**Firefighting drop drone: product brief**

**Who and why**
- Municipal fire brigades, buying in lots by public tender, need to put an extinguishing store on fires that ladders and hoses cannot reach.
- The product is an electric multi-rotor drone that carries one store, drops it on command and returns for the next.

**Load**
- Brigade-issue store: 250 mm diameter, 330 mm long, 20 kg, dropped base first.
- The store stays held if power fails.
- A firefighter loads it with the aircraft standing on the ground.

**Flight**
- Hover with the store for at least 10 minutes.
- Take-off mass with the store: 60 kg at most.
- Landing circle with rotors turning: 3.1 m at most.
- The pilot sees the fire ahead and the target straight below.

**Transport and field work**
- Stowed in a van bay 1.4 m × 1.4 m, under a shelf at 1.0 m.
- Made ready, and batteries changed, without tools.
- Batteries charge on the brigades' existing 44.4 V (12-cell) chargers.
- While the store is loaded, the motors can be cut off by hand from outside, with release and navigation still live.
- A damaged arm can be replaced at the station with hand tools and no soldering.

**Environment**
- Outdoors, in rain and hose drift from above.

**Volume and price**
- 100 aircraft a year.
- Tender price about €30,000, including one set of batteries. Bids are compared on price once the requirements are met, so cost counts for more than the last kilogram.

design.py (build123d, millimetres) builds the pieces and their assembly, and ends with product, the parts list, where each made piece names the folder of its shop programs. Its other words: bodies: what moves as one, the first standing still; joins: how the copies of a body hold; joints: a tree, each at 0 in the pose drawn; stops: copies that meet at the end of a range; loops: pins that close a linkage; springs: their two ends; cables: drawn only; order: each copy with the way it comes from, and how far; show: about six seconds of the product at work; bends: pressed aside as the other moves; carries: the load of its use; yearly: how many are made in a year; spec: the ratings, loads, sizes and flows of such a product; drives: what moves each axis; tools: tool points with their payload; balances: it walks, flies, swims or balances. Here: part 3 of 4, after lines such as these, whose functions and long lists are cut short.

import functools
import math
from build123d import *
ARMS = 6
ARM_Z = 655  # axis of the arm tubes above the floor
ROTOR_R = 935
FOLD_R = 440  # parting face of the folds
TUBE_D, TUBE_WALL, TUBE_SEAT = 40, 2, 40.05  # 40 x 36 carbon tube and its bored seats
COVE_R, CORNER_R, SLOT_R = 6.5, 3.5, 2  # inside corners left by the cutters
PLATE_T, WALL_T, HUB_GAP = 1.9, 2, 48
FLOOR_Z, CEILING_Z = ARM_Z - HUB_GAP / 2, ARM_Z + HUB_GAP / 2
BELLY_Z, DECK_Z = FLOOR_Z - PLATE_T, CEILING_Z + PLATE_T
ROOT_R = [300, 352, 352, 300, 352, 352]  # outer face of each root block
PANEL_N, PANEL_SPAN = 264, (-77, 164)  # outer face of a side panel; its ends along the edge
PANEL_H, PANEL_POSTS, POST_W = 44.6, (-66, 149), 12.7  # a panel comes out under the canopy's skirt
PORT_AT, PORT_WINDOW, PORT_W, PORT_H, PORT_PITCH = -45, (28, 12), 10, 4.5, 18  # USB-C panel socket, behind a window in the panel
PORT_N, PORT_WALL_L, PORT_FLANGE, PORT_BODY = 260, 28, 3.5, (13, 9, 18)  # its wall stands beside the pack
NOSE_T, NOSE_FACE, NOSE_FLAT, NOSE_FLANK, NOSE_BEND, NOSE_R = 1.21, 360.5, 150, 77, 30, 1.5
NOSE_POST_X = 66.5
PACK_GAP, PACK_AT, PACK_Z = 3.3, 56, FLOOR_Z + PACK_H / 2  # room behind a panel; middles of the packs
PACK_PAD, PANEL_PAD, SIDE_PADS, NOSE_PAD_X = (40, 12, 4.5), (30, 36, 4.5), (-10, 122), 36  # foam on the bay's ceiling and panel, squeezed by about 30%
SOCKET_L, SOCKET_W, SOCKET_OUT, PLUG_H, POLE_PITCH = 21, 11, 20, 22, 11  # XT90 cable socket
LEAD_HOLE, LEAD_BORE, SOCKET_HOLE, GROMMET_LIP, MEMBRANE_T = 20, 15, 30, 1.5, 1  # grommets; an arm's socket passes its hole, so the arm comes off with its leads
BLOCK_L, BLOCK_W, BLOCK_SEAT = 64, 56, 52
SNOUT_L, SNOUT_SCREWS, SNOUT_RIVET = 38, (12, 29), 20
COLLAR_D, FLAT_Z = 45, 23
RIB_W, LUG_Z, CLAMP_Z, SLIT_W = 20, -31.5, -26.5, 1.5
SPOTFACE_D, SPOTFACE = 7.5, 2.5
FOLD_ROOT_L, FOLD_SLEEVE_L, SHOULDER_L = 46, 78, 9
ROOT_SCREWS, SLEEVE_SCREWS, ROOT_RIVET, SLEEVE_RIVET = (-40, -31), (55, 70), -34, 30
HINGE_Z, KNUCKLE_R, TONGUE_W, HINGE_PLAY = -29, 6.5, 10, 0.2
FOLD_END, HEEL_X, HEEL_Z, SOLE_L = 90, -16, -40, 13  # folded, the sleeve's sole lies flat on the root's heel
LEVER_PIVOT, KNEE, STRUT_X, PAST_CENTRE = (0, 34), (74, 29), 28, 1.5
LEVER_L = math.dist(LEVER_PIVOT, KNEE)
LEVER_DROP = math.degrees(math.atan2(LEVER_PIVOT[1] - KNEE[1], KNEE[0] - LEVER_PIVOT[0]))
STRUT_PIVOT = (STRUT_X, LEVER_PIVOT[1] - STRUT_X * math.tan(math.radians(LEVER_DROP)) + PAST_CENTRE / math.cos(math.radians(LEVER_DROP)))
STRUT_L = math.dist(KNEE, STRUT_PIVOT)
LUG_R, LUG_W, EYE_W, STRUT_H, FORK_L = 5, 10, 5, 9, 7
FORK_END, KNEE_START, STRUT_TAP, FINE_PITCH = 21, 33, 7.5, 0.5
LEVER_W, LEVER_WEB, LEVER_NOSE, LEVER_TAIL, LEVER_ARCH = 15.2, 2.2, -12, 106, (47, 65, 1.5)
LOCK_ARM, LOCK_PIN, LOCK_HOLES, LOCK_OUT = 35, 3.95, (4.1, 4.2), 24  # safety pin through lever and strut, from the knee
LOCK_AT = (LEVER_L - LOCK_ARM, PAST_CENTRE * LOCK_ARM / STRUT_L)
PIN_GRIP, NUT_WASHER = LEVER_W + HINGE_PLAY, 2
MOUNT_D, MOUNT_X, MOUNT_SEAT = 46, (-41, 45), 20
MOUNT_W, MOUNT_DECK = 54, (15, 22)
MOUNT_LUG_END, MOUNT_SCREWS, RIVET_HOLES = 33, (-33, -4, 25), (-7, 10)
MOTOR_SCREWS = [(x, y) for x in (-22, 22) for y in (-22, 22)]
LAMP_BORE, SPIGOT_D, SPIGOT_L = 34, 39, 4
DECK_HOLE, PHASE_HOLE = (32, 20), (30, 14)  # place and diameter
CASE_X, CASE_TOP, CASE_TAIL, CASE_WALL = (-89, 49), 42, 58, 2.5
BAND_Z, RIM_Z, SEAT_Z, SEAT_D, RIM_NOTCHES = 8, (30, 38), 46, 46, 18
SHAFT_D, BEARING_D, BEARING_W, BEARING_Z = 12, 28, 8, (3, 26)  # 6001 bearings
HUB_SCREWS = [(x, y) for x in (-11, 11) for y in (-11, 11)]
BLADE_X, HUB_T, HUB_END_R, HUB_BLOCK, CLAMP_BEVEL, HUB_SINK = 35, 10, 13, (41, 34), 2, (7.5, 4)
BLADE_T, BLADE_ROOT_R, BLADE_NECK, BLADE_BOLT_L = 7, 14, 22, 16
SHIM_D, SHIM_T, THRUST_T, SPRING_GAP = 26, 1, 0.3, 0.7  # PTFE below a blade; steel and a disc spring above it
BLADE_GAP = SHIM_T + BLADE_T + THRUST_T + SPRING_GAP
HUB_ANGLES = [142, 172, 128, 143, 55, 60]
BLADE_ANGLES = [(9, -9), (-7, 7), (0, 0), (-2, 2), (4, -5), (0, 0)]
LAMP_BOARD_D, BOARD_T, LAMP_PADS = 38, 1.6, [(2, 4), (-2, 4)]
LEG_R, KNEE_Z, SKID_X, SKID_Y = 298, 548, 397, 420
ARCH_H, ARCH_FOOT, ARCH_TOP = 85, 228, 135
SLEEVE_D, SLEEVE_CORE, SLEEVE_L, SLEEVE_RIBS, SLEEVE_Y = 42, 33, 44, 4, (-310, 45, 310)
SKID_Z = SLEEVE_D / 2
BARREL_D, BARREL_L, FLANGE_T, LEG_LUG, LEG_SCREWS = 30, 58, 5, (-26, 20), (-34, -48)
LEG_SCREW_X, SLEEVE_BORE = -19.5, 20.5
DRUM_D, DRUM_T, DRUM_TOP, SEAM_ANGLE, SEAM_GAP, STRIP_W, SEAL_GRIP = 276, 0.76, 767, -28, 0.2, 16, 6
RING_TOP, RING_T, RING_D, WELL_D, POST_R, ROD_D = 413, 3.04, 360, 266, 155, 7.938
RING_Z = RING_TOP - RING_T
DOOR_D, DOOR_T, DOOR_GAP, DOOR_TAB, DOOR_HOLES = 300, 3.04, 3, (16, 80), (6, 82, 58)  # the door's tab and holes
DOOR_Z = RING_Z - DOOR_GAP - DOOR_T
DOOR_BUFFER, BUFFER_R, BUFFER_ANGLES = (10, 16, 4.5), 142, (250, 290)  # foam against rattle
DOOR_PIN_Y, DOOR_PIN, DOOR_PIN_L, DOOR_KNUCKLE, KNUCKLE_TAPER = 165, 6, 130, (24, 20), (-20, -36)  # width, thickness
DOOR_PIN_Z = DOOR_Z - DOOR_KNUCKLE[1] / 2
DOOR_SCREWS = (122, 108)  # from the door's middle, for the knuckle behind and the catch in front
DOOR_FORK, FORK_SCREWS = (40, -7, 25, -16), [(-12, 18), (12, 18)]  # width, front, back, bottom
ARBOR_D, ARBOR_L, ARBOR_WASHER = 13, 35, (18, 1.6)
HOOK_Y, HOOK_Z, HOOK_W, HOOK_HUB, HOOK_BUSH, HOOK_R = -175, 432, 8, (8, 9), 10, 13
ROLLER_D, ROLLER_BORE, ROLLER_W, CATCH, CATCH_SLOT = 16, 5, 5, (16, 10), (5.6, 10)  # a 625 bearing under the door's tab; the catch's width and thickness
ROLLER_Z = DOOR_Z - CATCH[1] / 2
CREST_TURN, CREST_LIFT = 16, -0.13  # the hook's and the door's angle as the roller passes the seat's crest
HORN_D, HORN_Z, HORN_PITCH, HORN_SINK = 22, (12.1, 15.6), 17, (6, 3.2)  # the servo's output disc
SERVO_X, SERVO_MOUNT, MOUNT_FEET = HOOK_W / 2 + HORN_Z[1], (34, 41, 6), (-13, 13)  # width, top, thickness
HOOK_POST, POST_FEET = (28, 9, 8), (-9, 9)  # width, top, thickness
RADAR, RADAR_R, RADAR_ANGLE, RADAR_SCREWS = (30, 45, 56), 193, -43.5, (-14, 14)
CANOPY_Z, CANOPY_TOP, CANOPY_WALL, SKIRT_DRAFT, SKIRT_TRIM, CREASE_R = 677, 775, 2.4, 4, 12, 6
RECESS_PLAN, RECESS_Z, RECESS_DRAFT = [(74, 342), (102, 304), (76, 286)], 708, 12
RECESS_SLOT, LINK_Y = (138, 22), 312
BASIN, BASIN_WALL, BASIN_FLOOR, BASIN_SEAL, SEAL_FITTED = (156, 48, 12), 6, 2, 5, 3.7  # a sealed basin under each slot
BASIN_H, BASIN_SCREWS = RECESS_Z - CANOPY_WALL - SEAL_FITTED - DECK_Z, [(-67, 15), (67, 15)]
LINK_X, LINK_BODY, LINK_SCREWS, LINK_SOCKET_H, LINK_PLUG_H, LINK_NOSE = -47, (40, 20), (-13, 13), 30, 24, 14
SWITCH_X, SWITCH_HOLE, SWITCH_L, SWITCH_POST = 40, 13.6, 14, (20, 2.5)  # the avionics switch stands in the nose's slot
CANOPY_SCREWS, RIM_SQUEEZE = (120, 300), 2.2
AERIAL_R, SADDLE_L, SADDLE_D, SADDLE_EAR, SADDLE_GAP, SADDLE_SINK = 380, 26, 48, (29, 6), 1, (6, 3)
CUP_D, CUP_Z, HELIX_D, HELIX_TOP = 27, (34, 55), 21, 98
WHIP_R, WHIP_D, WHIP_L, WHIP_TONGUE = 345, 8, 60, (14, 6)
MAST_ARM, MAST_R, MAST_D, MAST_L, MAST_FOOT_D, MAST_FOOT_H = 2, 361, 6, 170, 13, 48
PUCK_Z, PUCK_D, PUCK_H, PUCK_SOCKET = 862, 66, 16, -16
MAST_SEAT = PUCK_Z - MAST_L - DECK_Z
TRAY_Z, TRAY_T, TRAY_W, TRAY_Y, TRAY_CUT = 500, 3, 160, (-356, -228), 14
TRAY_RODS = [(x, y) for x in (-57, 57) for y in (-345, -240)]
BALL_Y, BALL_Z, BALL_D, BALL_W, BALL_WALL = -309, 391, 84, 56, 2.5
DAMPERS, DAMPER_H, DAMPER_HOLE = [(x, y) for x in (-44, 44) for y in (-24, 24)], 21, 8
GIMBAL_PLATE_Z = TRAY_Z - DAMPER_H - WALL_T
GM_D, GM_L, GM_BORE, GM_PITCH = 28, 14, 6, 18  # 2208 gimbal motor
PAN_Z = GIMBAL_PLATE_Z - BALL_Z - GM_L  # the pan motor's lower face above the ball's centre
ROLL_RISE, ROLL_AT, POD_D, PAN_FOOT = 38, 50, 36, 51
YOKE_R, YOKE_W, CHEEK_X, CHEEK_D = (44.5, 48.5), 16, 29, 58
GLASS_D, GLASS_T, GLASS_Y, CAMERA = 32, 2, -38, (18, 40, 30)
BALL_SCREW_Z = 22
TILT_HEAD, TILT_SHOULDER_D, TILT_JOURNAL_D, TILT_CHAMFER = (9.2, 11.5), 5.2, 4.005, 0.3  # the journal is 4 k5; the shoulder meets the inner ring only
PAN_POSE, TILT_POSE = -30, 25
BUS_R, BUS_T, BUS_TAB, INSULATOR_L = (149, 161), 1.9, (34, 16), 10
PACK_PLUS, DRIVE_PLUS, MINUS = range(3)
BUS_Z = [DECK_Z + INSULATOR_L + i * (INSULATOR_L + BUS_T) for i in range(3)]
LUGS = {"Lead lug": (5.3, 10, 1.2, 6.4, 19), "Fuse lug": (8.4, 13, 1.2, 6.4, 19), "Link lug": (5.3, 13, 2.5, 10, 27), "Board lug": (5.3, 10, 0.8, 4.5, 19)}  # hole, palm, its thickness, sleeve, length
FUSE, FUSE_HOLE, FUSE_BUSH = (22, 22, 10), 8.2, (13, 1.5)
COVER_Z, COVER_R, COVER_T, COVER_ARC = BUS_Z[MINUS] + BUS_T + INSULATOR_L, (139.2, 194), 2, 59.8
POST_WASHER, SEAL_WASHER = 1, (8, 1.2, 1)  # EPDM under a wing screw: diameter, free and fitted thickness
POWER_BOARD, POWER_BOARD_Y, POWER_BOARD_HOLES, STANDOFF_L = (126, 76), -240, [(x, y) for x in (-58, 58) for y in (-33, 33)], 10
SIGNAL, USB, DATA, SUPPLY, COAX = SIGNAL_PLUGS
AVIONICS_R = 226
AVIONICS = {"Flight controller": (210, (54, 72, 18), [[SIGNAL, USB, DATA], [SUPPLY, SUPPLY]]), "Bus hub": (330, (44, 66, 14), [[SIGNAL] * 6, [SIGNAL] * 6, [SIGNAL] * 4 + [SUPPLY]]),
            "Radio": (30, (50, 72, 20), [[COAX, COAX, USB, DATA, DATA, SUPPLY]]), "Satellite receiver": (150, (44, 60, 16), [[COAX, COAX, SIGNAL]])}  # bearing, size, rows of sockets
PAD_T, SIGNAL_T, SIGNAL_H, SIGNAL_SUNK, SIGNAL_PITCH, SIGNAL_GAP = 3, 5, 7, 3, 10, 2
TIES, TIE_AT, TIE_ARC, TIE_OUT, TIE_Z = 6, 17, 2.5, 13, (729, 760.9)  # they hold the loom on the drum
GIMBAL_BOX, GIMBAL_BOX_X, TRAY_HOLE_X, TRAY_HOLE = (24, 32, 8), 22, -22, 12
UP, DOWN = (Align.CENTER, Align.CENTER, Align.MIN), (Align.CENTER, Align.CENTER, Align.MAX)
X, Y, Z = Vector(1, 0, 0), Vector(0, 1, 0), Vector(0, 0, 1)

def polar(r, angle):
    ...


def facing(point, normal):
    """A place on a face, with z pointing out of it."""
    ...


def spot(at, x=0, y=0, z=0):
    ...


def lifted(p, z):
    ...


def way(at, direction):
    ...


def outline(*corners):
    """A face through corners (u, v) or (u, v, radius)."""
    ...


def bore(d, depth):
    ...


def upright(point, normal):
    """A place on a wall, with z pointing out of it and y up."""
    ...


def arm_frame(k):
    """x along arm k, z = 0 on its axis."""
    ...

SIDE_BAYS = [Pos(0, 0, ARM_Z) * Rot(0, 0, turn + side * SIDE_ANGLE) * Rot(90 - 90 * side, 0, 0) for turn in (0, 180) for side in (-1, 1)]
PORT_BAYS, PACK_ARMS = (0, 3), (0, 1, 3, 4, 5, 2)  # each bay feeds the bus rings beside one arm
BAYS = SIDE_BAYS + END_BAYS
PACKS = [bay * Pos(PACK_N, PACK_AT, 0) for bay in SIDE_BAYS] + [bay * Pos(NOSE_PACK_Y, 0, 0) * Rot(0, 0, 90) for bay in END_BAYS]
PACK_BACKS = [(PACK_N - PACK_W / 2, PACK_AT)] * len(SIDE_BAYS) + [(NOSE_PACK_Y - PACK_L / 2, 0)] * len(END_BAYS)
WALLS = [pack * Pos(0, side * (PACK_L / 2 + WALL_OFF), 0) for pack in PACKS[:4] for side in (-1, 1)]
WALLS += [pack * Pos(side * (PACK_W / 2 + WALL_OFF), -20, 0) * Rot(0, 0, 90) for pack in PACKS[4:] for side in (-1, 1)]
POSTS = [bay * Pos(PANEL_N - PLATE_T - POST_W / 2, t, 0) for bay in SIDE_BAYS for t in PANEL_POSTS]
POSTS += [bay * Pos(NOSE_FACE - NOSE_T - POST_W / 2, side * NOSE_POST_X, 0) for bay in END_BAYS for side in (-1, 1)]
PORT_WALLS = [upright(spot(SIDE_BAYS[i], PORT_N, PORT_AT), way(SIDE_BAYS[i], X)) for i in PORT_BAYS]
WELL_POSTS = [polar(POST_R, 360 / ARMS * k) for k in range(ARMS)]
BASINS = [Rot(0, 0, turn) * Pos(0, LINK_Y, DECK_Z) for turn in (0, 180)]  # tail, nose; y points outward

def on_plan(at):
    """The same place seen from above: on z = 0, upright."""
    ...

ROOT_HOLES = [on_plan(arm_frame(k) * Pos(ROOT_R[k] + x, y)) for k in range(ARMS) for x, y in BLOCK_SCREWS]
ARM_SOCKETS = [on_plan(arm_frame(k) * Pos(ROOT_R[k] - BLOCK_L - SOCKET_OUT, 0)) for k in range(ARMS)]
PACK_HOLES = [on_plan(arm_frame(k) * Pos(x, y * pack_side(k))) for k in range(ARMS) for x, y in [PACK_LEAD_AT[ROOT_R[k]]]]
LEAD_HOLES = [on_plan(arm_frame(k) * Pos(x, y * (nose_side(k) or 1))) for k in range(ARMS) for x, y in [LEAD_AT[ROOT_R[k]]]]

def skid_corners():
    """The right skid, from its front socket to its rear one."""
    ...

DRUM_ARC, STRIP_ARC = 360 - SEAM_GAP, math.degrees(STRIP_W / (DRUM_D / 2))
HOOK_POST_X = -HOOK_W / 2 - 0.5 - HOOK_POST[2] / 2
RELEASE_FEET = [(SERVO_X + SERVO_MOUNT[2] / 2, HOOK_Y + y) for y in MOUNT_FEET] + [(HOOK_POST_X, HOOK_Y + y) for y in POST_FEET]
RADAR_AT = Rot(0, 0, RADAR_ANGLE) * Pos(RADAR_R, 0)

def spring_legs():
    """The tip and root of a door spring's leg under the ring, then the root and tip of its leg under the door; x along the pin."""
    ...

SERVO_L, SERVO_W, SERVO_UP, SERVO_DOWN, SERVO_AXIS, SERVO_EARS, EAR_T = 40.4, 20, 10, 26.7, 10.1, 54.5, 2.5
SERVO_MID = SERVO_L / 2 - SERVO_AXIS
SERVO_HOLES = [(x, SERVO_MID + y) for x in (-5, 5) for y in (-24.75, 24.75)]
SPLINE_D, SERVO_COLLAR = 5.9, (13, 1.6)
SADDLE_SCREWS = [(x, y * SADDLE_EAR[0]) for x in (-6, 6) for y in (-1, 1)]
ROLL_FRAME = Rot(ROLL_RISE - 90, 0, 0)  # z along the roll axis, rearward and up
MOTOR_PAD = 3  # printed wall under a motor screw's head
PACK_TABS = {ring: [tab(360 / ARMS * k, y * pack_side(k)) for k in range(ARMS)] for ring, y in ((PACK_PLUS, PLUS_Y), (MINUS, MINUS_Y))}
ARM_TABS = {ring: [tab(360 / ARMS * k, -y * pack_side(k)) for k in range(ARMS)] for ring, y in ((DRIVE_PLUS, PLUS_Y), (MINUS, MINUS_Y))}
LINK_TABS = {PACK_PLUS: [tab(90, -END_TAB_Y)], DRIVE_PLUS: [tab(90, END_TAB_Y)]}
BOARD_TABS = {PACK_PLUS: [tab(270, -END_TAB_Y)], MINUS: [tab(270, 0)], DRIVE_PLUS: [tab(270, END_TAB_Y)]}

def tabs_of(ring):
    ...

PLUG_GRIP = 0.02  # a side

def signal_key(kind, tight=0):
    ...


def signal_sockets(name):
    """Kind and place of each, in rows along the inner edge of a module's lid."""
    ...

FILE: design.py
def make_service_port():  # USB-C: its flange behind the wall, z out through it
    with BuildPart() as port:
        with BuildSketch():
            SlotOverall(PORT_PITCH + 8, PORT_BODY[1])
            with GridLocations(PORT_PITCH, 0, 2, 1):
                Circle(2.5 / 2, mode=Mode.SUBTRACT)
        extrude(amount=-PORT_FLANGE)
        Box(*PORT_BODY, align=DOWN)
        with BuildSketch():
            SlotOverall(PORT_W - 0.4, PORT_H - 0.4)
        extrude(amount=WALL_T)
        with BuildSketch(Plane.XY.offset(WALL_T)):
            SlotOverall(8.4, 2.6)
            Rectangle(6.7, 0.7, mode=Mode.SUBTRACT)
        extrude(amount=-6.5, mode=Mode.SUBTRACT)
    return port.part


def make_radar():  # hanging from z = 0
    with BuildPart() as radar:
        with BuildSketch():
            RectangleRounded(*RADAR[:2], 3)
        extrude(amount=-RADAR[2])
        with Locations(*[(0, y) for y in RADAR_SCREWS]):
            bore(3, 7)
    return radar.part


def make_helix_antenna():
    with BuildPart() as antenna:
        Cylinder(HELIX_D / 2, HELIX_TOP - CUP_Z[0] - 6, align=UP)
        fillet(antenna.edges().group_by(Axis.Z)[-1], 2.5)
    return antenna.part


def make_whip_antenna():  # its spigot stands above z = 0
    with BuildPart() as whip:
        Cylinder(WHIP_D / 2 + 0.5, 12, align=DOWN)
        Cylinder(WHIP_D / 2 - 0.5, WHIP_L, align=DOWN)
        fillet(whip.edges().group_by(Axis.Z)[0], 2)
        Cylinder(6.35 / 2, 4, align=UP)
    return whip.part


def make_compass_puck():
    with BuildPart() as puck:
        with BuildSketch(Plane.XZ):
            add(outline((0, 0), (MAST_D / 2 + 0.05, 0), (MAST_D / 2 + 0.05, -12), (6, -12), (7, 0), (PUCK_D / 2 - 6, 0, 2), (PUCK_D / 2, 7, 2), (PUCK_D / 2 - 3, PUCK_H - 3, 3), (10, PUCK_H, 30), (0, PUCK_H)))
        revolve(axis=Axis.Z)
        extrude(Pos(PUCK_SOCKET, 0, SIGNAL_SUNK) * Rot(180, 0, 0) * signal_key(SIGNAL, PLUG_GRIP), amount=SIGNAL_SUNK, dir=-Z, mode=Mode.SUBTRACT)
    return puck.part


def make_rim_seal():  # edge trim pushed onto the drum's rim, which is at z = 0
    mid, top = (DRUM_D - DRUM_T) / 2, CANOPY_TOP - CANOPY_WALL - DRUM_TOP + RIM_SQUEEZE  # free; the canopy squeezes it
    with BuildPart() as seal:
        with BuildSketch(Plane.XZ):
            add(outline((mid - 2, -SEAL_GRIP), (mid - DRUM_T / 2, -SEAL_GRIP), (mid - DRUM_T / 2, 0), (mid + DRUM_T / 2, 0), (mid + DRUM_T / 2, -SEAL_GRIP), (mid + 2, -SEAL_GRIP),
                        (mid + 7, 1, 2), (mid + 7, top, 2.5), (mid - 1.5, top, 1.5)))
        revolve(axis=Axis.Z)
    return seal.part


def make_servo_case():
    with BuildPart() as case:
        with BuildSketch(Plane.XY.offset(-SERVO_DOWN)):
            with Locations((0, SERVO_MID)):
                RectangleRounded(SERVO_W, SERVO_L, 1)
        extrude(amount=SERVO_DOWN + SERVO_UP)
        with BuildSketch():
            with Locations((0, SERVO_MID)):
                RectangleRounded(SERVO_W, SERVO_EARS, 1.6)
            with Locations(*SERVO_HOLES):
                Circle(2.2, mode=Mode.SUBTRACT)
        extrude(amount=EAR_T)
        with Locations((0, 0, SERVO_UP)):
            Cylinder(SERVO_COLLAR[0] / 2, SERVO_COLLAR[1], align=UP)
        with Locations((0, 0, SERVO_UP + SERVO_COLLAR[1])):
            bore(SPLINE_D + 0.1, 2)
    return case.part


def make_servo_output():
    with BuildPart() as output:
        with Locations((0, 0, HORN_Z[0])):
            Cylinder(SPLINE_D / 2, HORN_Z[0] - SERVO_UP - SERVO_COLLAR[1] + 2, align=DOWN)
            Cylinder(HORN_D / 2, HORN_Z[1] - HORN_Z[0], align=UP)
        with GridLocations(HORN_PITCH, 0, 2, 1):
            Hole(3 / 2)
    return output.part


def make_disc_spring():  # 18 x 6.2 x 0.5, unloaded
    with BuildPart() as disc:
        with BuildSketch(Plane.XZ):
            Polygon((18 / 2, 0), (18 / 2, 0.5), (6.2 / 2, 1.1), (6.2 / 2, 0.6), align=None)
        revolve(axis=Axis.Z)
    return disc.part


def make_loom_tie():  # closed, as it sits on the drum
    with BuildPart() as tie:
        with BuildSketch(Plane.XZ):
            with Locations(((DRUM_D + TIE_OUT) / 2, sum(TIE_Z) / 2)):
                Rectangle(TIE_OUT, TIE_Z[1] - TIE_Z[0])
                Rectangle(TIE_OUT - 2, TIE_Z[1] - TIE_Z[0] - 2, mode=Mode.SUBTRACT)
        revolve(axis=Axis.Z, revolution_arc=TIE_ARC)
    return tie.part


def grommet(hole, inside):  # the plate's underside on z = 0
    r, lip = hole / 2, GROMMET_LIP
    with BuildPart() as ring:
        with BuildSketch(Plane.XZ):
            add(outline((inside / 2, -lip, 1), (r + 0.7, -lip, 0.5), (r + 0.7, 0), (r, 0), (r, PLATE_T), (r + 2.5, PLATE_T), (r + 2.5, PLATE_T + lip, 1), (inside / 2, PLATE_T + lip, 1)))
        revolve(axis=Axis.Z)
    return ring.part


def make_deck_grommet():  # its membrane closes round the leads that pierce it, and keeps the vented hub's spray off the deck; drawn whole
    with BuildPart() as ring:
        add(grommet(LEAD_HOLE, LEAD_BORE))
        Cylinder(LEAD_HOLE / 2, MEMBRANE_T, align=UP)
    return ring.part


def make_socket_grommet():  # slit at one side, so that it comes off the socket
    with BuildPart() as ring:
        add(grommet(SOCKET_HOLE, 4))
        with BuildSketch():
            RectangleRounded(SOCKET_W - 0.6, SOCKET_L - 0.6, SLOT_R)
            Rectangle(SOCKET_HOLE, 0.3, align=(Align.MIN, Align.CENTER))
        extrude(amount=SOCKET_HOLE, both=True, mode=Mode.SUBTRACT)
    return ring.part


def make_gimbal_stator():  # its seat on z = 0
    with BuildPart() as stator:
        Cylinder(GM_D / 2, 5, align=UP)
        Cylinder(GM_BORE / 2 + 2, 9, align=UP)
        Hole(GM_BORE / 2)
        with GridLocations(GM_PITCH, 0, 2, 1):
            Cylinder(2.5 / 2, 4, align=UP, mode=Mode.SUBTRACT)
    return stator.part


def make_gimbal_rotor():  # its seat on z = GM_L
    with BuildPart() as rotor:
        with Locations((0, 0, GM_L)):
            Cylinder(GM_D / 2, GM_L - 5.4, align=DOWN)
            bore(GM_BORE, GM_L)
            with GridLocations(GM_PITCH, 0, 2, 1):
                bore(2.5, 4)
        Cylinder(GM_BORE / 2 + 2.02, 9, align=UP, mode=Mode.SUBTRACT)
    return rotor.part


def make_camera_module():
    with BuildPart() as camera:
        Box(*CAMERA)
        with Locations(facing(-Y * CAMERA[1] / 2, -Y)):
            Cylinder(CAMERA[0] / 2 - 0.2, -GLASS_Y - GLASS_T - 1 - CAMERA[1] / 2, align=UP)
        with Locations(facing(Y * (GLASS_Y + GLASS_T + 1), -Y)):
            Cone(3, 8, 3, align=DOWN, mode=Mode.SUBTRACT)
    return camera.part


# ---------------------------------------------------------------- where each copy goes, and in what order
places, bodies, joins, order, joints, stops, loops, drives = {}, {"frame": []}, [], [], [], [], [], []
springs = []
ALONG_X, ALONG_Y = Rot(0, 90, 0), Rot(-90, 0, 0)


def listed(vector):
    return [round(v, 4) for v in vector]


def fit(piece, at, body="frame"):
    """Places one more copy, and gives its name."""
    places.setdefault(piece, []).append(at)
    bodies.setdefault(body, []).append(name := f"{piece}-{len(places[piece])}")
    return name


def put(steps, copies, direction=None, travel=40):
    copies = [copies] if isinstance(copies, str) else copies
    steps.append({"put": copies} if direction is None else {"put": copies, "from": listed(direction), "travel": travel})


def drive_in(steps, piece, spots, body="frame", travel=25):
    """Screws that go in side by side, each along its own z."""
    put(steps, names := [fit(piece, at, body) for at in spots], way(spots[0], Z), travel)
    return names


def group(name, steps, into, direction, travel):
    into.append({"group": name, "steps": steps})
    put(into, "@" + name, direction, travel)


def hinge(name, on, moves, at, axis, **more):
    joints.append({"name": name, "type": "hinge", "on": on, "moves": moves, "at": listed(at.position), "axis": listed(way(at, axis)), **more})


def under(at, z):
    return Pos(at.position.X, at.position.Y, z) * Rot(180, 0, 0)


def over(at, z):
    return Pos(at.position.X, at.position.Y, z)


def clamp_screws(steps, at, points, width, body):
    return drive_in(steps, "Clamp screw", [at * facing((x, width / 2 - SPOTFACE, z), Y) for x, z in points], body)


def rivet(piece, at, places_along, collar, tube, body):
    """Blind rivets from both sides, through a collar and its tube."""
    for side in (-1, 1):
        joins.extend([name, tube, "stake"] for name in drive_in(order, piece, [at * facing((x, side * collar / 2, 0), Y * side) for x in places_along], body))


def stop_angle(reach, play, arm):
    """How far past the square a flat, reach from its pin, turns before it meets an edge that stands play further off and arm to the side."""
    return math.degrees(math.acos(reach / math.hypot(reach + play, arm)) - math.atan2(arm, reach + play))


BLADE_END = 90 + stop_angle(BLADE_ROOT_R, BLADE_X - HUB_BLOCK[0] / 2 - BLADE_ROOT_R, HUB_BLOCK[1] / 2)
DOOR_END = 90 + stop_angle(DOOR_KNUCKLE[1] / 2, HINGE_PLAY, -DOOR_FORK[3])


def knee_angle(fold):
    """Between lever and strut, with the arm folded so far."""
    eye = Vector(STRUT_X, STRUT_PIVOT[1] - HINGE_Z).rotate(Axis.Z, -fold) + Vector(0, HINGE_Z)
    span = (eye - Vector(LEVER_PIVOT)).length
    return math.degrees(math.acos((LEVER_L ** 2 + STRUT_L ** 2 - span ** 2) / (2 * LEVER_L * STRUT_L)))


KNEE_END = knee_angle(0) + knee_angle(FOLD_END)

# Hub. Every screw in metal is set with medium thread locker.
put(order, lower_plate := fit("Lower plate", Pos(0, 0, BELLY_Z)))
grommets = drive_in(order, "Grommet", [over(at, BELLY_Z) for at in LEAD_HOLES])
joins += [[grommet, lower_plate, "snap"] for grommet in grommets]
put(order, [fit("Tray rod", Pos(x, y, TRAY_Z + TRAY_T)) for x, y in TRAY_RODS], -Z)
drive_in(order, "Small screw", [Pos(x, y, FLOOR_Z) for x, y in TRAY_RODS])
put(order, blocks := [fit("Root block", arm_frame(k) * Pos(ROOT_R[k], 0, 0)) for k in range(ARMS)], Z, 60)
LEG_ARMS = (5, 1, 2, 4)
put(order, leg_sockets := [fit("Leg socket", arm_frame(k) * Pos(LEG_R, 0, BELLY_Z - ARM_Z)) for k in LEG_ARMS], -Z)

drive_in(order, "Flange screw", [under(at, BELLY_Z - FLANGE_T) for i, at in enumerate(ROOT_HOLES) if i // 4 in LEG_ARMS])
receptacles = []
for i, at in enumerate(POSTS):
    post_steps = []
    put(post_steps, post := fit("Panel post", Pos(0, 0, ARM_Z) * on_plan(at)))
    put(post_steps, receptacle := fit("Stud receptacle", upright(lifted(spot(at, POST_W / 2), PACK_Z), way(at, X))), -way(at, X), 20)
    group(f"post {i + 1}", post_steps, order, Z, 60)
    joins.append([receptacle, post, "press"])
    receptacles.append(receptacle)
drive_in(order, "Plate screw", [under(at, BELLY_Z) for at in POSTS + [at for i, at in enumerate(ROOT_HOLES) if i // 4 not in LEG_ARMS]])
put(order, [fit("Hub spacer", Pos(x, y, FLOOR_Z)) for x, y in WELL_POSTS], Z, 60)
put(order, [fit("Stud", Pos(x, y, FLOOR_Z + 9)) for x, y in WELL_POSTS], -Z, 25)
put(order, [fit("Drum post", Pos(x, y, RING_TOP)) for x, y in WELL_POSTS], -Z, 25)
put(order, [fit("Bay wall", at * Rot(90, 0, 0) * Pos(0, 0, -WALL_T / 2)) for at in WALLS], Z, 60)
pack_plugs = []
for i, (bay, back) in enumerate(zip(BAYS, PACK_BACKS)):
    wall_steps, wall_at = [], upright(spot(bay, *back), way(bay, X))
    put(wall_steps, wall := fit("Plug wall", wall_at * Pos(0, 0, -WALL_T)))
    pack_plugs += drive_in(wall_steps, "Pack plug", [wall_at * Pos(0, PACK_Z - ARM_Z, 0)])
    group(f"plug wall {i + 1}", wall_steps, order, Z, 60)
    joins.append([pack_plugs[-1], wall, "snap"])
for i, wall_at in enumerate(PORT_WALLS):
    wall_steps, port_at = [], wall_at * Pos(0, PACK_Z - ARM_Z, 0)
    put(wall_steps, fit("Port wall", wall_at * Pos(0, 0, -WALL_T)))
    put(wall_steps, fit("Service port", port_at * Pos(0, 0, -WALL_T)), way(port_at, -Z), 15)
    drive_in(wall_steps, "Port screw", [port_at * Pos(side * PORT_PITCH / 2, 0, 0) for side in (-1, 1)])
    group(f"port wall {i + 1}", wall_steps, order, Z, 60)

deck, board_at, link_at = [], Pos(0, POWER_BOARD_Y, DECK_Z + STANDOFF_L), Pos(LINK_X, LINK_Y, DECK_Z + BASIN_FLOOR)
put(deck, upper_plate := fit("Upper plate", Pos(0, 0, CEILING_Z)))
joins += [[name, upper_plate, "snap"] for name in drive_in(deck, "Deck grommet", [over(at, CEILING_Z) for at in LEAD_HOLES + PACK_HOLES])]
joins += [[pad, upper_plate, "glue"] for pad in drive_in(deck, "Pack pad", [Pos(0, 0, CEILING_Z) * on_plan(at) * Rot(180, 0, 0) for at in PACKS])]
put(deck, basins := [fit(name, at) for name, at in zip(("Link basin", "Switch basin"), BASINS)], Z, 20)
drive_in(deck, "Tapping screw", [under(at * Pos(p), CEILING_Z) for at in BASINS for p in BASIN_SCREWS])
joins += [[seal, tub, "glue"] for seal, tub in zip(drive_in(deck, "Basin seal", [at * Pos(0, 0, BASIN_H) for at in BASINS]), basins)]
put(deck, link_socket := fit("Link socket", link_at), Z, 40)
drive_in(deck, "Plate screw", [under(link_at * Pos(x, 0), CEILING_Z) for x in LINK_SCREWS])
put(deck, switch := fit("Avionics switch", switch_at := Pos(SWITCH_X, -LINK_Y, RECESS_Z)), Z, 25)
joins.append([switch, basins[1], "snap"])
drive_in(deck, "Board standoff", [Pos(x, POWER_BOARD_Y + y, DECK_Z) for x, y in POWER_BOARD_HOLES])
drive_in(deck, "Board screw", [under(board_at * Pos(x, y), CEILING_Z) for x, y in POWER_BOARD_HOLES])
group("deck", deck, order, Z, 60)
MAST_HOLES = (4 * MAST_ARM + 2, 4 * MAST_ARM + 3)
drive_in(order, "Plate screw", [over(at, DECK_Z) for at in POSTS + [at for i, at in enumerate(ROOT_HOLES) if i not in MAST_HOLES]])
put(order, drum := fit("Drum", Pos(0, 0, RING_TOP) * Rot(0, 0, SEAM_ANGLE + SEAM_GAP / 2)), Z, 300)
put(order, strip := fit("Seam strip", Pos(0, 0, RING_TOP) * Rot(0, 0, SEAM_ANGLE - STRIP_ARC / 2)), Z, 360)
put(order, rim_seal := fit("Rim seal", Pos(0, 0, DRUM_TOP)), Z, 20)
joins += [[drum, lower_plate, "glue"], [drum, upper_plate, "glue"], [strip, drum, "glue"], [rim_seal, drum, "glue"]]

# Ring, release and door
release, well = [], []
servo_at = Plane((SERVO_X, HOOK_Y, HOOK_Z), x_dir=-Y, z_dir=-X).location
put(release, fit("Servo mount", servo_at))
put(release, servo := [fit("Release servo", servo_at), fit("Servo output", servo_at, "hook")], -X, 40)
drive_in(release, "Small screw", [servo_at * Pos(x, y, EAR_T) for x, y in SERVO_HOLES])
put(release, hook := fit("Release hook", hook_at := Pos(0, HOOK_Y, HOOK_Z), "hook"), -X, 20)
drive_in(release, "Horn screw", [hook_at * facing((HORN_SINK[1] - HOOK_W / 2, side * HORN_PITCH / 2, 0), -X) for side in (-1, 1)], "hook")
put(well, ring := fit("Drum ring", Pos(0, 0, RING_Z)))
well.append({"group": "release", "steps": release})
well.append({"put": ["@release"], "path": [[0, -40, 0], [0, 0, 60]]})
post_steps, post_at = [], Plane((HOOK_POST_X + HOOK_POST[2] / 2, HOOK_Y, HOOK_Z), x_dir=-Y, z_dir=-X).location
put(post_steps, hook_post := fit("Hook post", post_at))
put(post_steps, hook_bush := fit("Hook bush", post_at), -X, 20)
group("hook post", post_steps, well, -X, 25)
drive_in(well, "Small screw", [under(Pos(p), RING_Z) for p in RELEASE_FEET])
put(well, radar := fit("Radar altimeter", Pos(0, 0, RING_Z) * RADAR_AT), -Z)
drive_in(well, "Small screw", [over(RADAR_AT * Pos(0, y), RING_TOP) for y in RADAR_SCREWS])
buffers = drive_in(well, "Door buffer", [Rot(0, 0, a) * under(Pos(BUFFER_R, 0), RING_Z) for a in BUFFER_ANGLES])
group("well", well, order, -Z, 80)
drive_in(order, "Plate screw", [under(Pos(p), RING_Z) for p in WELL_POSTS])
flap, door_at, roller_at = [], Pos(0, DOOR_PIN_Y, DOOR_PIN_Z), Pos(0, HOOK_Y, ROLLER_Z)
put(flap, catch := fit("Door catch", roller_at, "door"))
put(flap, roller := [fit(f"Door roller {part}", roller_at * ALONG_X * Pos(0, 0, -ROLLER_W / 2), body) for part, body in (("outer", "roller"), ("inner", "door"))], -Y, 25)
put(flap, roller_pin := fit("Roller pin", roller_at * ALONG_X * Pos(0, 0, -CATCH[0] / 2), "door"), X, 25)
put(flap, door := fit("Door", Pos(0, 0, DOOR_Z), "door"), Z, 20)
put(flap, knuckle := fit("Door knuckle", door_at, "door"), -Z, 20)
drive_in(flap, "Plate screw", [Pos(0, side * y, DOOR_Z + DOOR_T) for y in DOOR_SCREWS for side in (-1, 1)], "door")
order += [{"group": "door", "steps": flap}, {"put": ["@door"], "turn": {"at": listed(roller_at.position), "axis": [1, 0, 0], "angle": -2.5}, "path": [[0, 10, 2.6], [0, 23, 0], [0, 0, -60]]}]
put(order, door_fork := fit("Door fork", door_at), -Z)
drive_in(order, "Plate screw", [Pos(x, DOOR_PIN_Y + y, RING_TOP) for x, y in FORK_SCREWS])
arbor_end = DOOR_FORK[0] / 2 + ARBOR_L
for side in (-1, 1):
    coil_at = door_at * Pos(side * (arbor_end - ARBOR_L / 2) - spring_legs()[2].X / 2, 0, 0)
    put(order, spring := fit("Door spring", coil_at), X * side, 60)
    drive_in(order, "Spring arbor", [door_at * facing(X * side * DOOR_FORK[0] / 2, X * side)], travel=45)
    drive_in(order, "Arbor washer", [door_at * facing(X * side * arbor_end, X * side)])
    springs.append({"copy": spring, "from": ["frame", listed(spot(coil_at, *spring_legs()[0]))], "to": ["door", listed(spot(coil_at, *spring_legs()[3]))]})
drive_in(order, "Door pin", [door_at * facing(X * (arbor_end + ARBOR_WASHER[1]), X)], travel=DOOR_PIN_L + 5)
drive_in(order, "Door nut", [door_at * facing(-X * (arbor_end + ARBOR_WASHER[1]), -X)])
joins += [[hook_bush, hook_post, "press"], [roller_pin, catch, "press"], *[[buffer, ring, "glue"] for buffer in buffers]]
joins.append([roller_pin, roller[1], "press"])
hinge("release", "frame", "hook", hook_at, -X, range=[0, 60])
hinge("door", "frame", "door", door_at, X, range=[CREST_LIFT, DOOR_END], after={"release": 60}, holds_by=[hook, roller[0]])
hinge("roller", "door", "roller", roller_at, X)
stops.append({"joint": "door", "at": DOOR_END, "between": [knuckle, door_fork]})
drives.append({"joint": "release", "by": servo, "rated": 1, "peak": 3.2, "speed": 460})

# Skids
for side, sockets in ((1, leg_sockets[:2]), (-1, leg_sockets[2:])):
    gear, arch = [], skid_corners()[4]
    put(gear, skid := fit("Skid", Rot(0, 0, 90 - 90 * side)))
    for y in SLEEVE_Y:
        x, z = (arch.X, arch.Z) if abs(y) < ARCH_TOP else (SKID_X, SKID_Z)
        gear.append({"put": [sleeve := fit("Skid sleeve", Pos(side * x, y, z) * ALONG_Y)], "along": skid})
        joins.append([sleeve, skid, "press"])  # stretched on by 8%
    group(f"skid {side:+}", gear, order, -Z, 80)
    joins += [[skid, socket, "clamp"] for socket in sockets]
for at in places["Leg socket"]:
    clamp_screws(order, at, [(LEG_SCREW_X, z) for z in LEG_SCREWS], LEG_LUG[1], "frame")

# Arms
STUB_L = {r: FOLD_R - SHOULDER_L - r + BLOCK_SEAT for r in set(ROOT_R)}
STUB_RIVETS = {r: (BLOCK_SEAT + SNOUT_RIVET, length + SHOULDER_L + ROOT_RIVET) for r, length in STUB_L.items()}
ARM_TUBE_L = ROTOR_R + MOUNT_SEAT - FOLD_R - SHOULDER_L
TUBE_RIVETS = (SLEEVE_RIVET - SHOULDER_L, *[ARM_TUBE_L - MOUNT_SEAT + x for x in RIVET_HOLES])
MOTOR_Z = CASE_TOP
CROSSWISE = [(360 / ARMS * k + 90 - HUB_ANGLES[k]) * (-1) ** k % 180 for k in range(ARMS)]  # the rotors' turn for folding
propellers = []
for k in range(ARMS):
    n, frame = k + 1, arm_frame(k)
    arm, lever_body, strut_body, rotor = f"arm {n}", f"lever {n}", f"strut {n}", f"rotor {n}"
    out, across, fold_at, unit_at = way(frame, X), way(frame, Y), frame * Pos(FOLD_R, 0, 0), frame * Pos(ROTOR_R, 0, 0)
    put(order, stub := fit("Long stub" if k % 3 == 0 else "Short stub", frame * Pos(ROOT_R[k] - BLOCK_SEAT, 0, 0)), out, 100)
    clamp_screws(order, frame * Pos(ROOT_R[k], 0, 0), [(x, CLAMP_Z) for x in SNOUT_SCREWS], RIB_W, "frame")
    rivet("Collar rivet", frame * Pos(ROOT_R[k], 0, 0), [SNOUT_RIVET], COLLAR_D, stub, "frame")

    fold, strut_steps = [], []
    pin_at, pivot_at = fold_at * Pos(0, 0, HINGE_Z), fold_at * Pos(LEVER_PIVOT[0], 0, LEVER_PIVOT[1])
    knee_at, eye_at = fold_at * Pos(KNEE[0], 0, KNEE[1]), fold_at * Pos(STRUT_X, 0, STRUT_PIVOT[1])
    put(fold, fold_sleeve := fit("Fold sleeve", fold_at, arm))
    put(fold, bush := fit("Fold bush", pin_at * ALONG_Y * Pos(0, 0, -TONGUE_W / 2), arm), across, 30)
    strut_at = eye_at * Rot(0, math.degrees(math.atan2(STRUT_PIVOT[1] - KNEE[1], KNEE[0] - STRUT_X)), 0)
    put(strut_steps, fit("Strut adjuster", strut_at * ALONG_X, strut_body))
    put(strut_steps, fit("Strut nut", strut_at * facing(X * FORK_END, X), strut_body), way(strut_at, -X), 15)
    put(strut_steps, fit("Fine nut", strut_at * facing(X * KNEE_START, -X), strut_body), way(strut_at, X), 15)
    put(strut_steps, strut := fit("Strut fork", strut_at, strut_body), way(strut_at, -X), 15)
    put(strut_steps, fit("Latch strut", strut_at, strut_body), way(strut_at, X), 15)
    group(f"strut {n}", strut_steps, fold, Z, 20)
    put(fold, dowel := fit("Strut pin", eye_at * ALONG_Y * Pos(0, 0, -LUG_W / 2), arm), across, 25)
    put(fold, fold_root := fit("Fold root", fold_at), -out, 25)
    drive_in(fold, "Fold pin", [pin_at * facing(-Y * RIB_W / 2, Y)], travel=40)
    drive_in(fold, "Fold washer", [pin_at * facing(-Y * RIB_W / 2, -Y)])
    drive_in(fold, "Fold nut", [pin_at * facing(-Y * (RIB_W / 2 + NUT_WASHER), -Y)])
    put(fold, lever := fit("Latch lever", lever_at := pivot_at * Rot(0, LEVER_DROP, 0), lever_body), Z, 25)
    drive_in(fold, "Latch pin", [at * facing(Y * LEVER_W / 2, Y) for at in (pivot_at, knee_at)], lever_body)
    clips = [fit("Latch clip", at * Plane(Y * (LEVER_W / 2 - PIN_GRIP - 0.05), x_dir=-Z, z_dir=-Y).location, lever_body) for at in (pivot_at, knee_at)]
    put(fold, clips, Z, 15)
    put(fold, lock := fit("Safety pin", lock_at := lever_at * facing((LOCK_AT[0], LEVER_W / 2, LOCK_AT[1]), Y), f"lock {n}"), across, LOCK_OUT)
    group(f"fold {n}", fold, order, out, 60)
    clamp_screws(order, fold_at, [(x, CLAMP_Z) for x in ROOT_SCREWS], RIB_W, "frame")
    rivet("Collar rivet", fold_at, [ROOT_RIVET], COLLAR_D, stub, "frame")
    put(order, tube := fit("Arm tube", fold_at * Pos(SHOULDER_L, 0, 0), arm), out, 90)
    clamp_screws(order, fold_at, [(x, CLAMP_Z) for x in SLEEVE_SCREWS], RIB_W, arm)
    rivet("Collar rivet", fold_at, [SLEEVE_RIVET], COLLAR_D, tube, arm)

    unit, motor_at = [], unit_at * Pos(0, 0, MOTOR_Z)
    spin_at = motor_at * Rot(0, 0, HUB_ANGLES[k] - 360 / ARMS * k)
    put(unit, housing := fit("Controller housing", unit_at, arm))
    put(unit, esc := fit("Speed controller", unit_at, arm), -Z, 40)
    put(unit, mount := fit("Motor mount", unit_at, arm), -Z, 20)
    put(unit, bushing := fit("Lead bush", unit_at * Pos(PHASE_HOLE[0], 0, CASE_TOP - CASE_WALL), arm), Z, 15)
    motor = [fit("Motor base", motor_at, arm), fit("Motor stator", motor_at, arm), fit("Motor bell", spin_at, rotor), fit("Magnet ring", spin_at, rotor)]
    put(unit, motor + [fit("Motor bearing", motor_at * Pos(0, 0, z), arm) for z in BEARING_Z], Z, 30)
    drive_in(unit, "Motor screw", [unit_at * facing((x, y, MOUNT_DECK[0]), -Z) for x, y in MOTOR_SCREWS], arm, 70)
    lamp_at = unit_at * Plane(X * MOUNT_X[1], x_dir=Y, z_dir=X).location
    put(unit, lamp := fit("Lamp board", lamp_at * Pos(0, 0, SPIGOT_L), arm), out, 15)
    put(unit, lens := fit("Lamp lens", lamp_at, arm), out, 30)
    group(f"power unit {n}", unit, order, out, 90)
    clamp_screws(order, unit_at, [(x, CLAMP_Z) for x in MOUNT_SCREWS], RIB_W, arm)
    rivet("Mount rivet", unit_at, RIVET_HOLES, MOUNT_D, tube, arm)

    prop, hub_at = [], spin_at * Pos(0, 0, SEAT_Z)
    roots = [hub_at * Rot(0, 0, 180 * i) * Pos(BLADE_X, 0, HUB_T) for i in (0, 1)]
    put(prop, hub := fit("Propeller hub", hub_at, rotor))
    put(prop, [fit("Blade shim", at, rotor) for at in roots], Z, 15)
    blades = [fit("Blade CW" if k % 2 else "Blade CCW", at * Pos(0, 0, SHIM_T + BLADE_T / 2) * Rot(0, 0, BLADE_ANGLES[k][i]), f"blade {n}{'ab'[i]}") for i, at in enumerate(roots)]
    put(prop, blades, Z, 25)
    thrust_washers = drive_in(prop, "Thrust washer", [at * Pos(0, 0, SHIM_T + BLADE_T) for at in roots], rotor)
    drive_in(prop, "Disc spring", [at * Pos(0, 0, BLADE_GAP - SPRING_GAP) for at in roots], rotor)
    put(prop, fit("Propeller clamp", hub_at * Pos(0, 0, HUB_T + BLADE_GAP), rotor), Z, 15)
    drive_in(prop, "Blade bolt", roots, rotor, 35)
    group(f"propeller {n}", prop, propellers, Z, 30)
    drive_in(propellers, "Hub screw", [hub_at * Pos(x, y, HUB_T + BLADE_BOLT_L - HUB_SINK[1]) for x, y in HUB_SCREWS], rotor, 35)

    joins += [[stub, blocks[k], "clamp"], [stub, fold_root, "clamp"], [tube, fold_sleeve, "clamp"], [tube, mount, "clamp"], [bush, fold_sleeve, "press"], [dowel, fold_sleeve, "press"],
              [esc, housing, "glue"], [bushing, housing, "press"], [lamp, mount, "glue"], [lens, mount, "glue"]]  # in silicone, which can be cut for a repair
    hinge(f"fold {n}", "frame", arm, pin_at, Y)  # the knee's range carries it from 0 to FOLD_END
    hinge(f"lever {n}", "frame", lever_body, pivot_at, Y)
    hinge(f"latch {n}", lever_body, strut_body, knee_at, -Y, range=[0, KNEE_END], after={rotor: CROSSWISE[k], f"lock {n}": LOCK_OUT}, holds_by=[lock, strut])
    joints.append({"name": f"lock {n}", "type": "slide", "on": lever_body, "moves": f"lock {n}", "at": listed(lock_at.position), "axis": listed(across), "range": [0, LOCK_OUT],
                   "comes_out": True})  # its spring ball keeps it in until it is pulled
    loops.append({"between": [strut_body, arm], "at": listed(eye_at.position), "axis": listed(across)})
    stops += [{"joint": f"latch {n}", "at": 0, "between": [lever, fold_sleeve]}, {"joint": f"latch {n}", "at": KNEE_END, "between": [fold_sleeve, fold_root]}]
    hinge(rotor, arm, rotor, motor_at, Z * (-1) ** k)
    drives.append({"joint": rotor, "by": [motor[1], motor[3]], "rated": 4.1, "peak": 8.3, "speed": 22800})  # 3,800 of the motor's 4,880 rpm without load
    for i, at in enumerate(roots):
        name, turn = f"blade {n}{'ab'[i]}", BLADE_ANGLES[k][i]
        hinge(name, rotor, name, at, Z, range=[-BLADE_END - turn, BLADE_END - turn], holds_by=[thrust_washers[i], blades[i]])
        stops += [{"joint": name, "at": side * BLADE_END - turn, "between": [blades[i], hub]} for side in (-1, 1)]

# Antennas and mast
for k in (0, 3):
    at = arm_frame(k) * Pos(AERIAL_R, 0, 0)
    put(order, saddle := fit("Antenna saddle", at), Z, 40)
    put(order, strap := fit("Antenna strap", at * Rot(180, 0, 0)), -Z, 40)
    drive_in(order, "Tapping screw", [at * facing((x, y, -SADDLE_SINK[1]), -Z) for x, y in SADDLE_SCREWS])
    put(order, helix := fit("Helix antenna", at * Pos(0, 0, CUP_Z[0] + 6)), Z, 30)
    put(order, whip := fit("Whip antenna", arm_frame(k) * Pos(WHIP_R, 0, -TUBE_D / 2 - 1 - WHIP_TONGUE[1])), -Z, 20)
    stub = f"Long stub-{k // 3 + 1}"
    joins += [[saddle, stub, "clamp"], [strap, stub, "clamp"], [helix, saddle, "glue"], [whip, strap, "glue"]]
mast_at = arm_frame(MAST_ARM) * Pos(MAST_R, 0, DECK_Z - ARM_Z)
put(order, mast_foot := fit("Mast foot", mast_at), Z, 20)
drive_in(order, "Flange screw", [over(ROOT_HOLES[i], DECK_Z + FLANGE_T) for i in MAST_HOLES])
put(order, mast := fit("Mast", mast_at * Pos(0, 0, MAST_SEAT)), Z, 60)
put(order, puck := fit("Compass puck", puck_at := mast_at * Pos(0, 0, PUCK_Z - DECK_Z)), Z, 25)
joins += [[mast, mast_foot, "glue"], [puck, mast, "glue"]]

# Bus rings, plugs and avionics
lug_ends = []


def screw_lugs(piece, ring, tabs):
    """A lug on each of these tabs, with a fuse under it if it feeds an arm."""
    z, (_, _, thick, sleeve, length), fused = BUS_Z[ring] + BUS_T, LUGS[piece], piece == "Fuse lug"
    level = lambda high: [Pos(0, 0, z + high) * at for at in tabs]
    if fused:
        drive_in(order, "Arm fuse", level(0))
        z += FUSE[2]
    drive_in(order, piece, level(0))
    if fused:
        drive_in(order, "Fuse bush", level(thick))
    drive_in(order, "Fuse screw" if fused else "Lug screw", level(thick + FUSE_BUSH[1] * fused))
    lug_ends.extend((at, at * Pos(length, 0, z + sleeve / 2 + 0.1)) for at in tabs)


for level, (piece, z) in enumerate(zip(("Pack ring", "Bus ring", "Minus ring"), BUS_Z)):
    drive_in(order, "Insulator", [Pos(x, y, z - INSULATOR_L) for x, y in WELL_POSTS])
    ring_steps = []
    put(ring_steps, bar := fit(piece, Pos(0, 0, z)))
    joins += [[nut, bar, "press"] for nut in drive_in(ring_steps, "Clinch nut", [under(at, z) for at in tabs_of(level)])]
    group(piece.lower(), ring_steps, order, Z, 100)
    screw_lugs("Board lug", level, BOARD_TABS[level])
    if level in PACK_TABS:
        screw_lugs("Lead lug", level, PACK_TABS[level] + ARM_TABS[MINUS] * (level == MINUS))
    if level in LINK_TABS:
        screw_lugs("Link lug", level, LINK_TABS[level])
    if level == DRIVE_PLUS:
        screw_lugs("Fuse lug", level, ARM_TABS[level])
drive_in(order, "Insulator", [Pos(x, y, COVER_Z - INSULATOR_L) for x, y in WELL_POSTS])
put(order, [fit("Bus cover", Rot(0, 0, 360 / ARMS * k) * Pos(0, 0, DECK_Z)) for k in range(ARMS)], Z, 100)
drive_in(order, "Socket screw", [Pos(*polar(POST_R, a), COVER_Z + COVER_T) for a in range(0, 360, 360 // ARMS) if a not in CANOPY_SCREWS])
canopy_posts = drive_in(order, "Canopy post", [Pos(*polar(POST_R, a), COVER_Z + COVER_T) for a in CANOPY_SCREWS])
for bearing in range(TIE_AT, 360, 360 // TIES):
    put(order, tie := fit("Loom tie", Rot(0, 0, bearing - TIE_ARC / 2)), Vector(polar(1, bearing)), 20)
    joins.append([tie, drum, "glue"])
for k, at in enumerate(ARM_SOCKETS):
    socket_steps, socket_at = [], Pos(0, 0, DECK_Z) * at
    put(socket_steps, socket := fit("Power socket", socket_at))
    put(socket_steps, collar := fit("Socket grommet", socket_at * Pos(0, 0, -PLATE_T)), Z, 20)
    group(f"arm socket {k + 1}", socket_steps, order, Z, 25)
    put(order, plug := fit("Power plug", socket_at), Z, 25)
    joins += [[collar, upper_plate, "snap"], [socket, collar, "press"], [plug, socket, "press"]]  # every plug is held by its contacts' springs
put(order, fit("Power board", board_at), Z, 30)
drive_in(order, "Board screw", [board_at * Pos(x, y, BOARD_T) for x, y in POWER_BOARD_HOLES])
boxes = {name: Rot(0, 0, bearing) * Pos(AVIONICS_R, 0, DECK_Z + PAD_T) for name, (bearing, *_) in AVIONICS.items()}
for name, at in boxes.items():
    put(order, pad := fit("Damping pad", at * Pos(0, 0, -PAD_T)), Z, 20)
    put(order, box := fit(name, at), Z, 30)
    joins += [[pad, upper_plate, "glue"], [box, pad, "glue"]]
    put(order, plugs := [fit(kind, at * socket) for kind, socket in signal_sockets(name)], Z, 10)
    joins += [[plug, box, "press"] for plug in plugs]

# Gimbal
ball_at = Pos(0, BALL_Y, BALL_Z)
pan_at = ball_at * Rot(0, 0, PAN_POSE)
roll_at, tilt_at = pan_at * ROLL_FRAME, pan_at * Rot(-TILT_POSE, 0, 0)
motor_screws = lambda at, z, up: [at * facing((side * GM_PITCH / 2, 0, z), Z * up) for side in (-1, 1)]
ball, pivot_steps, yoke_steps, gimbal = [], [], [], []
tilt_stator_at, tilt_rotor_at = [at * Plane((CHEEK_X, 0, 0), x_dir=Y, z_dir=-X).location for at in (roll_at, tilt_at)]
put(ball, drive_half := fit("Ball drive half", tilt_at, "camera"))
side_way = way(pan_at, X)
put(ball, tilt_motor := [fit("Gimbal stator", tilt_stator_at, "yoke"), fit("Gimbal rotor", tilt_rotor_at, "camera")], side_way, 25)
drive_in(ball, "Gimbal screw", motor_screws(tilt_rotor_at, GM_L + MOTOR_PAD, 1), "camera")
put(ball, camera := fit("Camera module", tilt_at, "camera"), -side_way, 30)
put(ball, fit("Ball idle half", tilt_at, "camera"), -side_way, 40)
drive_in(ball, "Tapping screw", [tilt_at * facing((-3, 0, z), -X) for z in (-BALL_SCREW_Z, BALL_SCREW_Z)], "camera", 45)
put(ball, glass := fit("Camera window", tilt_at * facing(Y * GLASS_Y, Y), "camera"), way(tilt_at, -Y), 15)
bearing_at = tilt_at * facing(-X * BALL_W / 2, X)
# The pin is pressed in on the bench, with the inner ring on the anvil; both then slide in through the cheek, and are bonded with epoxy.
put(pivot_steps, bearing := [fit("Tilt bearing outer", bearing_at, "camera"), fit("Tilt bearing inner", bearing_at, "yoke")])
put(pivot_steps, pivot := fit("Tilt pin", roll_at * facing(-X * (CHEEK_X + TILT_HEAD[1]), X), "yoke"), -side_way, 10)
roll_stator_at, pan_stator_at, pan_rotor_at = roll_at * Pos(0, 0, ROLL_AT + GM_L) * Rot(180, 0, 0), *[at * Pos(0, 0, PAN_Z + GM_L) * Rot(180, 0, 0) for at in (ball_at * Rot(0, 0, 90), pan_at)]
roll_way = way(roll_at, Z)
put(yoke_steps, yoke := fit("Roll yoke", roll_at, "yoke"))
put(yoke_steps, roll_motor := [fit("Gimbal stator", roll_stator_at, "pan arm"), fit("Gimbal rotor", roll_stator_at, "yoke")], roll_way, 20)
drive_in(yoke_steps, "Gimbal screw", motor_screws(roll_stator_at, GM_L + MOTOR_PAD, 1), "yoke", 15)
group("ball", ball, yoke_steps, -roll_way, 90)
drive_in(yoke_steps, "Gimbal screw", motor_screws(tilt_stator_at, -MOTOR_PAD, -1), "yoke")
group("tilt pivot", pivot_steps, yoke_steps, -side_way, 25)
put(gimbal, fit("Pan arm", pan_at, "pan arm"))
put(gimbal, pan_motor := [fit("Gimbal stator", pan_stator_at), fit("Gimbal rotor", pan_rotor_at, "pan arm")], Z, 25)
drive_in(gimbal, "Gimbal screw", motor_screws(pan_rotor_at, GM_L + MOTOR_PAD, 1), "pan arm", 30)
group("yoke", yoke_steps, gimbal, -roll_way, 40)
drive_in(gimbal, "Gimbal screw", motor_screws(roll_stator_at, -MOTOR_PAD, -1), "pan arm")
put(gimbal, gimbal_plate := fit("Gimbal plate", Pos(0, BALL_Y, GIMBAL_PLATE_Z)), Z, 20)
drive_in(gimbal, "Port screw", motor_screws(pan_stator_at, -WALL_T, -1))
put(gimbal, gimbal_board := fit("Gimbal controller", Pos(GIMBAL_BOX_X, BALL_Y, GIMBAL_PLATE_Z + WALL_T)), Z, 20)
dampers = drive_in(gimbal, "Damper", [Pos(x, BALL_Y + y, GIMBAL_PLATE_Z + WALL_T) for x, y in DAMPERS])
put(order, tray := fit("Camera tray", Pos(0, 0, TRAY_Z)), -Z, 20)
drive_in(order, "Small screw", [under(Pos(p), TRAY_Z) for p in TRAY_RODS])
group("gimbal", gimbal, order, -Z, 30)
joins += [[camera, drive_half, "glue"], [glass, drive_half, "glue"], [bearing[0], "Ball idle half-1", "glue"], [pivot, yoke, "glue"], [gimbal_board, gimbal_plate, "glue"]]
joins.append([pivot, bearing[1], "press"])
joins += [[damper, plate, "snap"] for damper in dampers for plate in (gimbal_plate, tray)]
hinge("pan", "frame", "pan arm", ball_at, Z, range=[-150 - PAN_POSE, 150 - PAN_POSE])
hinge("roll", "pan arm", "yoke", roll_at, Z, range=[-40, 40])
hinge("tilt", "yoke", "camera", tilt_at, -X, range=[-90 - TILT_POSE, 30 - TILT_POSE])
drives += [{"joint": name, "by": motor, "rated": 0.03, "peak": 0.06, "speed": 90} for name, motor in (("pan", pan_motor), ("roll", roll_motor), ("tilt", tilt_motor))]

# Canopy, packs, panels and link. The packs are changed with the canopy on, and without tools.
washers = drive_in(order, "Post washer", [Pos(*polar(POST_R, a), CANOPY_TOP - CANOPY_WALL - POST_WASHER) for a in CANOPY_SCREWS])
joins += [[washer, post, "glue"] for washer, post in zip(washers, canopy_posts)]
put(order, fit("Canopy", Pos(0, 0, CANOPY_Z)), Z, 120)
drive_in(order, "Sealing washer", [Pos(*polar(POST_R, a), CANOPY_TOP) for a in CANOPY_SCREWS])
drive_in(order, "Wing screw", [Pos(*polar(POST_R, a), CANOPY_TOP + SEAL_WASHER[2]) for a in CANOPY_SCREWS])
put(order, puck_plug := fit(SIGNAL, puck_at * Pos(PUCK_SOCKET, 0, SIGNAL_SUNK) * Rot(180, 0, 0)), -Z, 10)

for i, (bay, pack_at) in enumerate(zip(BAYS, PACKS)):
    out, panel_steps = way(bay, X), []
    on_panel = lambda n, t, side=1: upright(lifted(spot(bay, n, t), PACK_Z), out * side)
    if bay in SIDE_BAYS:
        piece, stud, face, thick, studs, pads = "Port panel" if i in PORT_BAYS else "Side panel", "Panel stud", PANEL_N, PLATE_T, PANEL_POSTS, SIDE_PADS
        panel_at = Plane(X * (face - thick), x_dir=Y, z_dir=X).location
    else:
        piece, stud, face, thick, studs, pads = "Nose panel", "Nose stud", NOSE_FACE, NOSE_T, (-NOSE_POST_X, NOSE_POST_X), (-NOSE_PAD_X, NOSE_PAD_X)
        panel_at = Plane(X * face, x_dir=Y, z_dir=-X).location
    put(panel_steps, panel := fit(piece, Pos(0, 0, PACK_Z - ARM_Z) * bay * panel_at))
    joins += [[pad, panel, "glue"] for pad in drive_in(panel_steps, "Panel pad", [on_panel(face - thick, t, -1) for t in pads])]
    for name, receptacle in zip(drive_in(panel_steps, stud, [on_panel(face, t) for t in studs]), receptacles[2 * i:]):
        joins += [[name, panel, "snap"], [name, receptacle, "snap"]]
    put(order, battery := fit("Battery pack", Pos(0, 0, PACK_Z) * on_plan(pack_at)), out, 200)
    group(f"panel {i + 1}", panel_steps, order, out, 60)
    joins.append([pack_plugs[i], battery, "press"])
put(order, link_plug := fit("Link plug", link_at * Pos(0, 0, LINK_SOCKET_H)), Z, 25)
joins += [[link_plug, link_socket, "press"], [puck_plug, puck, "press"]]
order += propellers


# ---------------------------------------------------------------- wiring
# Pack rail, 44.4 V: six 12S packs in parallel (26 A each loaded, 75 A peak). Each slides onto the plug in its bay's back wall; a 12 AWG pair leads on to the
#   minus and pack-plus rings, and a CAN lead brings its current, cell voltages and temperature to the bus hub. A pack's own switch stays open until the pack is
#   seated, precharges a dead rail, and joins a live one only within 0.5 V of its cells; then it conducts both ways. The packs are charged outside the aircraft.
# Drive rail, 44.4 V, 155 A loaded, 450 A peak: pack plus -> the red link on the tail -> drive-plus ring. The link is a twisted 4 AWG pair whose keyed plug
#   latches into a bridged socket, and fits nothing else. Pulling it cuts every drive and leaves the avionics on; in flight, the radio's motor-stop channel has the
#   flight controller stop the rotors.
# Six rotor motors, 47 A rated and 96 A peak in the phases; 182 N each at 3,800 rpm, together 2 times the loaded weight. Each has its speed controller (80 A,
#   150 A peak), fed through an 80 A fuse on the drive-plus ring, an XT90 and a 12 AWG pair, with a CAN lead to the bus hub, three 14 AWG phase leads, and a
#   12 V pair to its lamp board (0.1 A). An arm's leads lie in a braided sleeve through the fold. The controllers sense the rotors' angle; there are no brakes.
# Power board: a 100 V converter for each outlet, each behind its own fuse and surge diode. From the pack rail, by the switch in the nose: 12 V 1 A for the radio;
#   12 V 1 A for the gimbal; 12 V 0.5 A for the bus hub, which passes it to the radar (0.2 A) and makes 5 V (0.5 A) for satellite receiver and compass;
#   7.4 V 2.5 A, by way of 24 V, for the release servo, whose pulse comes from the flight controller; 5 V 1 A for the flight controller.
#   From the drive rail, unswitched: a second 5 V for the flight controller's second inlet. Three 16 AWG leads feed the board from the rings.
#   So the well is loaded, the door latched and the satellites found with the link out.
# Gimbal controller: three cores (supply, ground, serial line) to the driver and encoder in each of the pan, roll and tilt motors (0.2 A each);
#   it feeds the camera and sends its video to the radio.
# Bus hub: CAN to flight controller, speed controllers, packs, radar, compass and satellite receiver. Helix antennas -> satellite receiver; whips -> radio, which
#   carries the pilot's commands, data and video. All four antenna leads are 50 ohm coax with MMCX plugs.
# The canopy comes off once the link is pulled and the compass is unplugged at its puck; the bus rings stay covered.
cables = []
POWER_D, LINK_LEAD_D, PHASE_D, SIGNAL_D, COAX_D, FLEX_D, CORE_D = 4.5, 9, 3.3, 2.8, 2, 1.3, 0.7
WAVES, WAVE_L, WAVE_Z = 11, 35, (19, -5)
BEND = 3.3  # radius of a bend, in diameters
RED, DARK = "#d8202c rubber", "black rubber"
LOOM_R, LOOM_Z, LOOM_PITCH, LOOM_COLUMNS, LOOM_RISE = 141, 731.5, 3, 3, 733  # the signal leads run round the drum, above the bus cover


def lead(d, finish, *stretches, bend=BEND):
    """A cable through stretches (body, corners), its corners rounded."""
    corners, through = [(body, Vector(p)) for body, points in stretches for p in points], []
    for i, (body, p) in enumerate(corners):
        come, go = [(b - a).normalized() for a, b in ((corners[j][1], corners[j + 1][1]) for j in (max(i - 1, 0), min(i, len(corners) - 2)))]
        half, r = math.radians(come.get_angle(go)) / 2, bend * d
        marks = [(p - come * r * math.tan(half), come), (p + go * r * math.tan(half), go)] if half > 0.01 else [(p, go)]
        if half > 0.4:
            marks.insert(1, (p + (go - come).normalized() * (r / math.cos(half) - r), (come + go).normalized()))
        through += [[body, listed(at), listed(heading)] for at, heading in marks if not through or (at - Vector(through[-1][1])).length > 0.5]
    cables.append({"d": d, "finish": finish, "through": through})


def route(at, *points):
    return [spot(at, *p) for p in points]


def to_lug(at, straight=13):
    """The last corners of a lead that ends in the lug on this tab."""
    end = next(end for place, end in lug_ends if place is at)
    return route(end, (straight, 0, 0), (0, 0, 0))
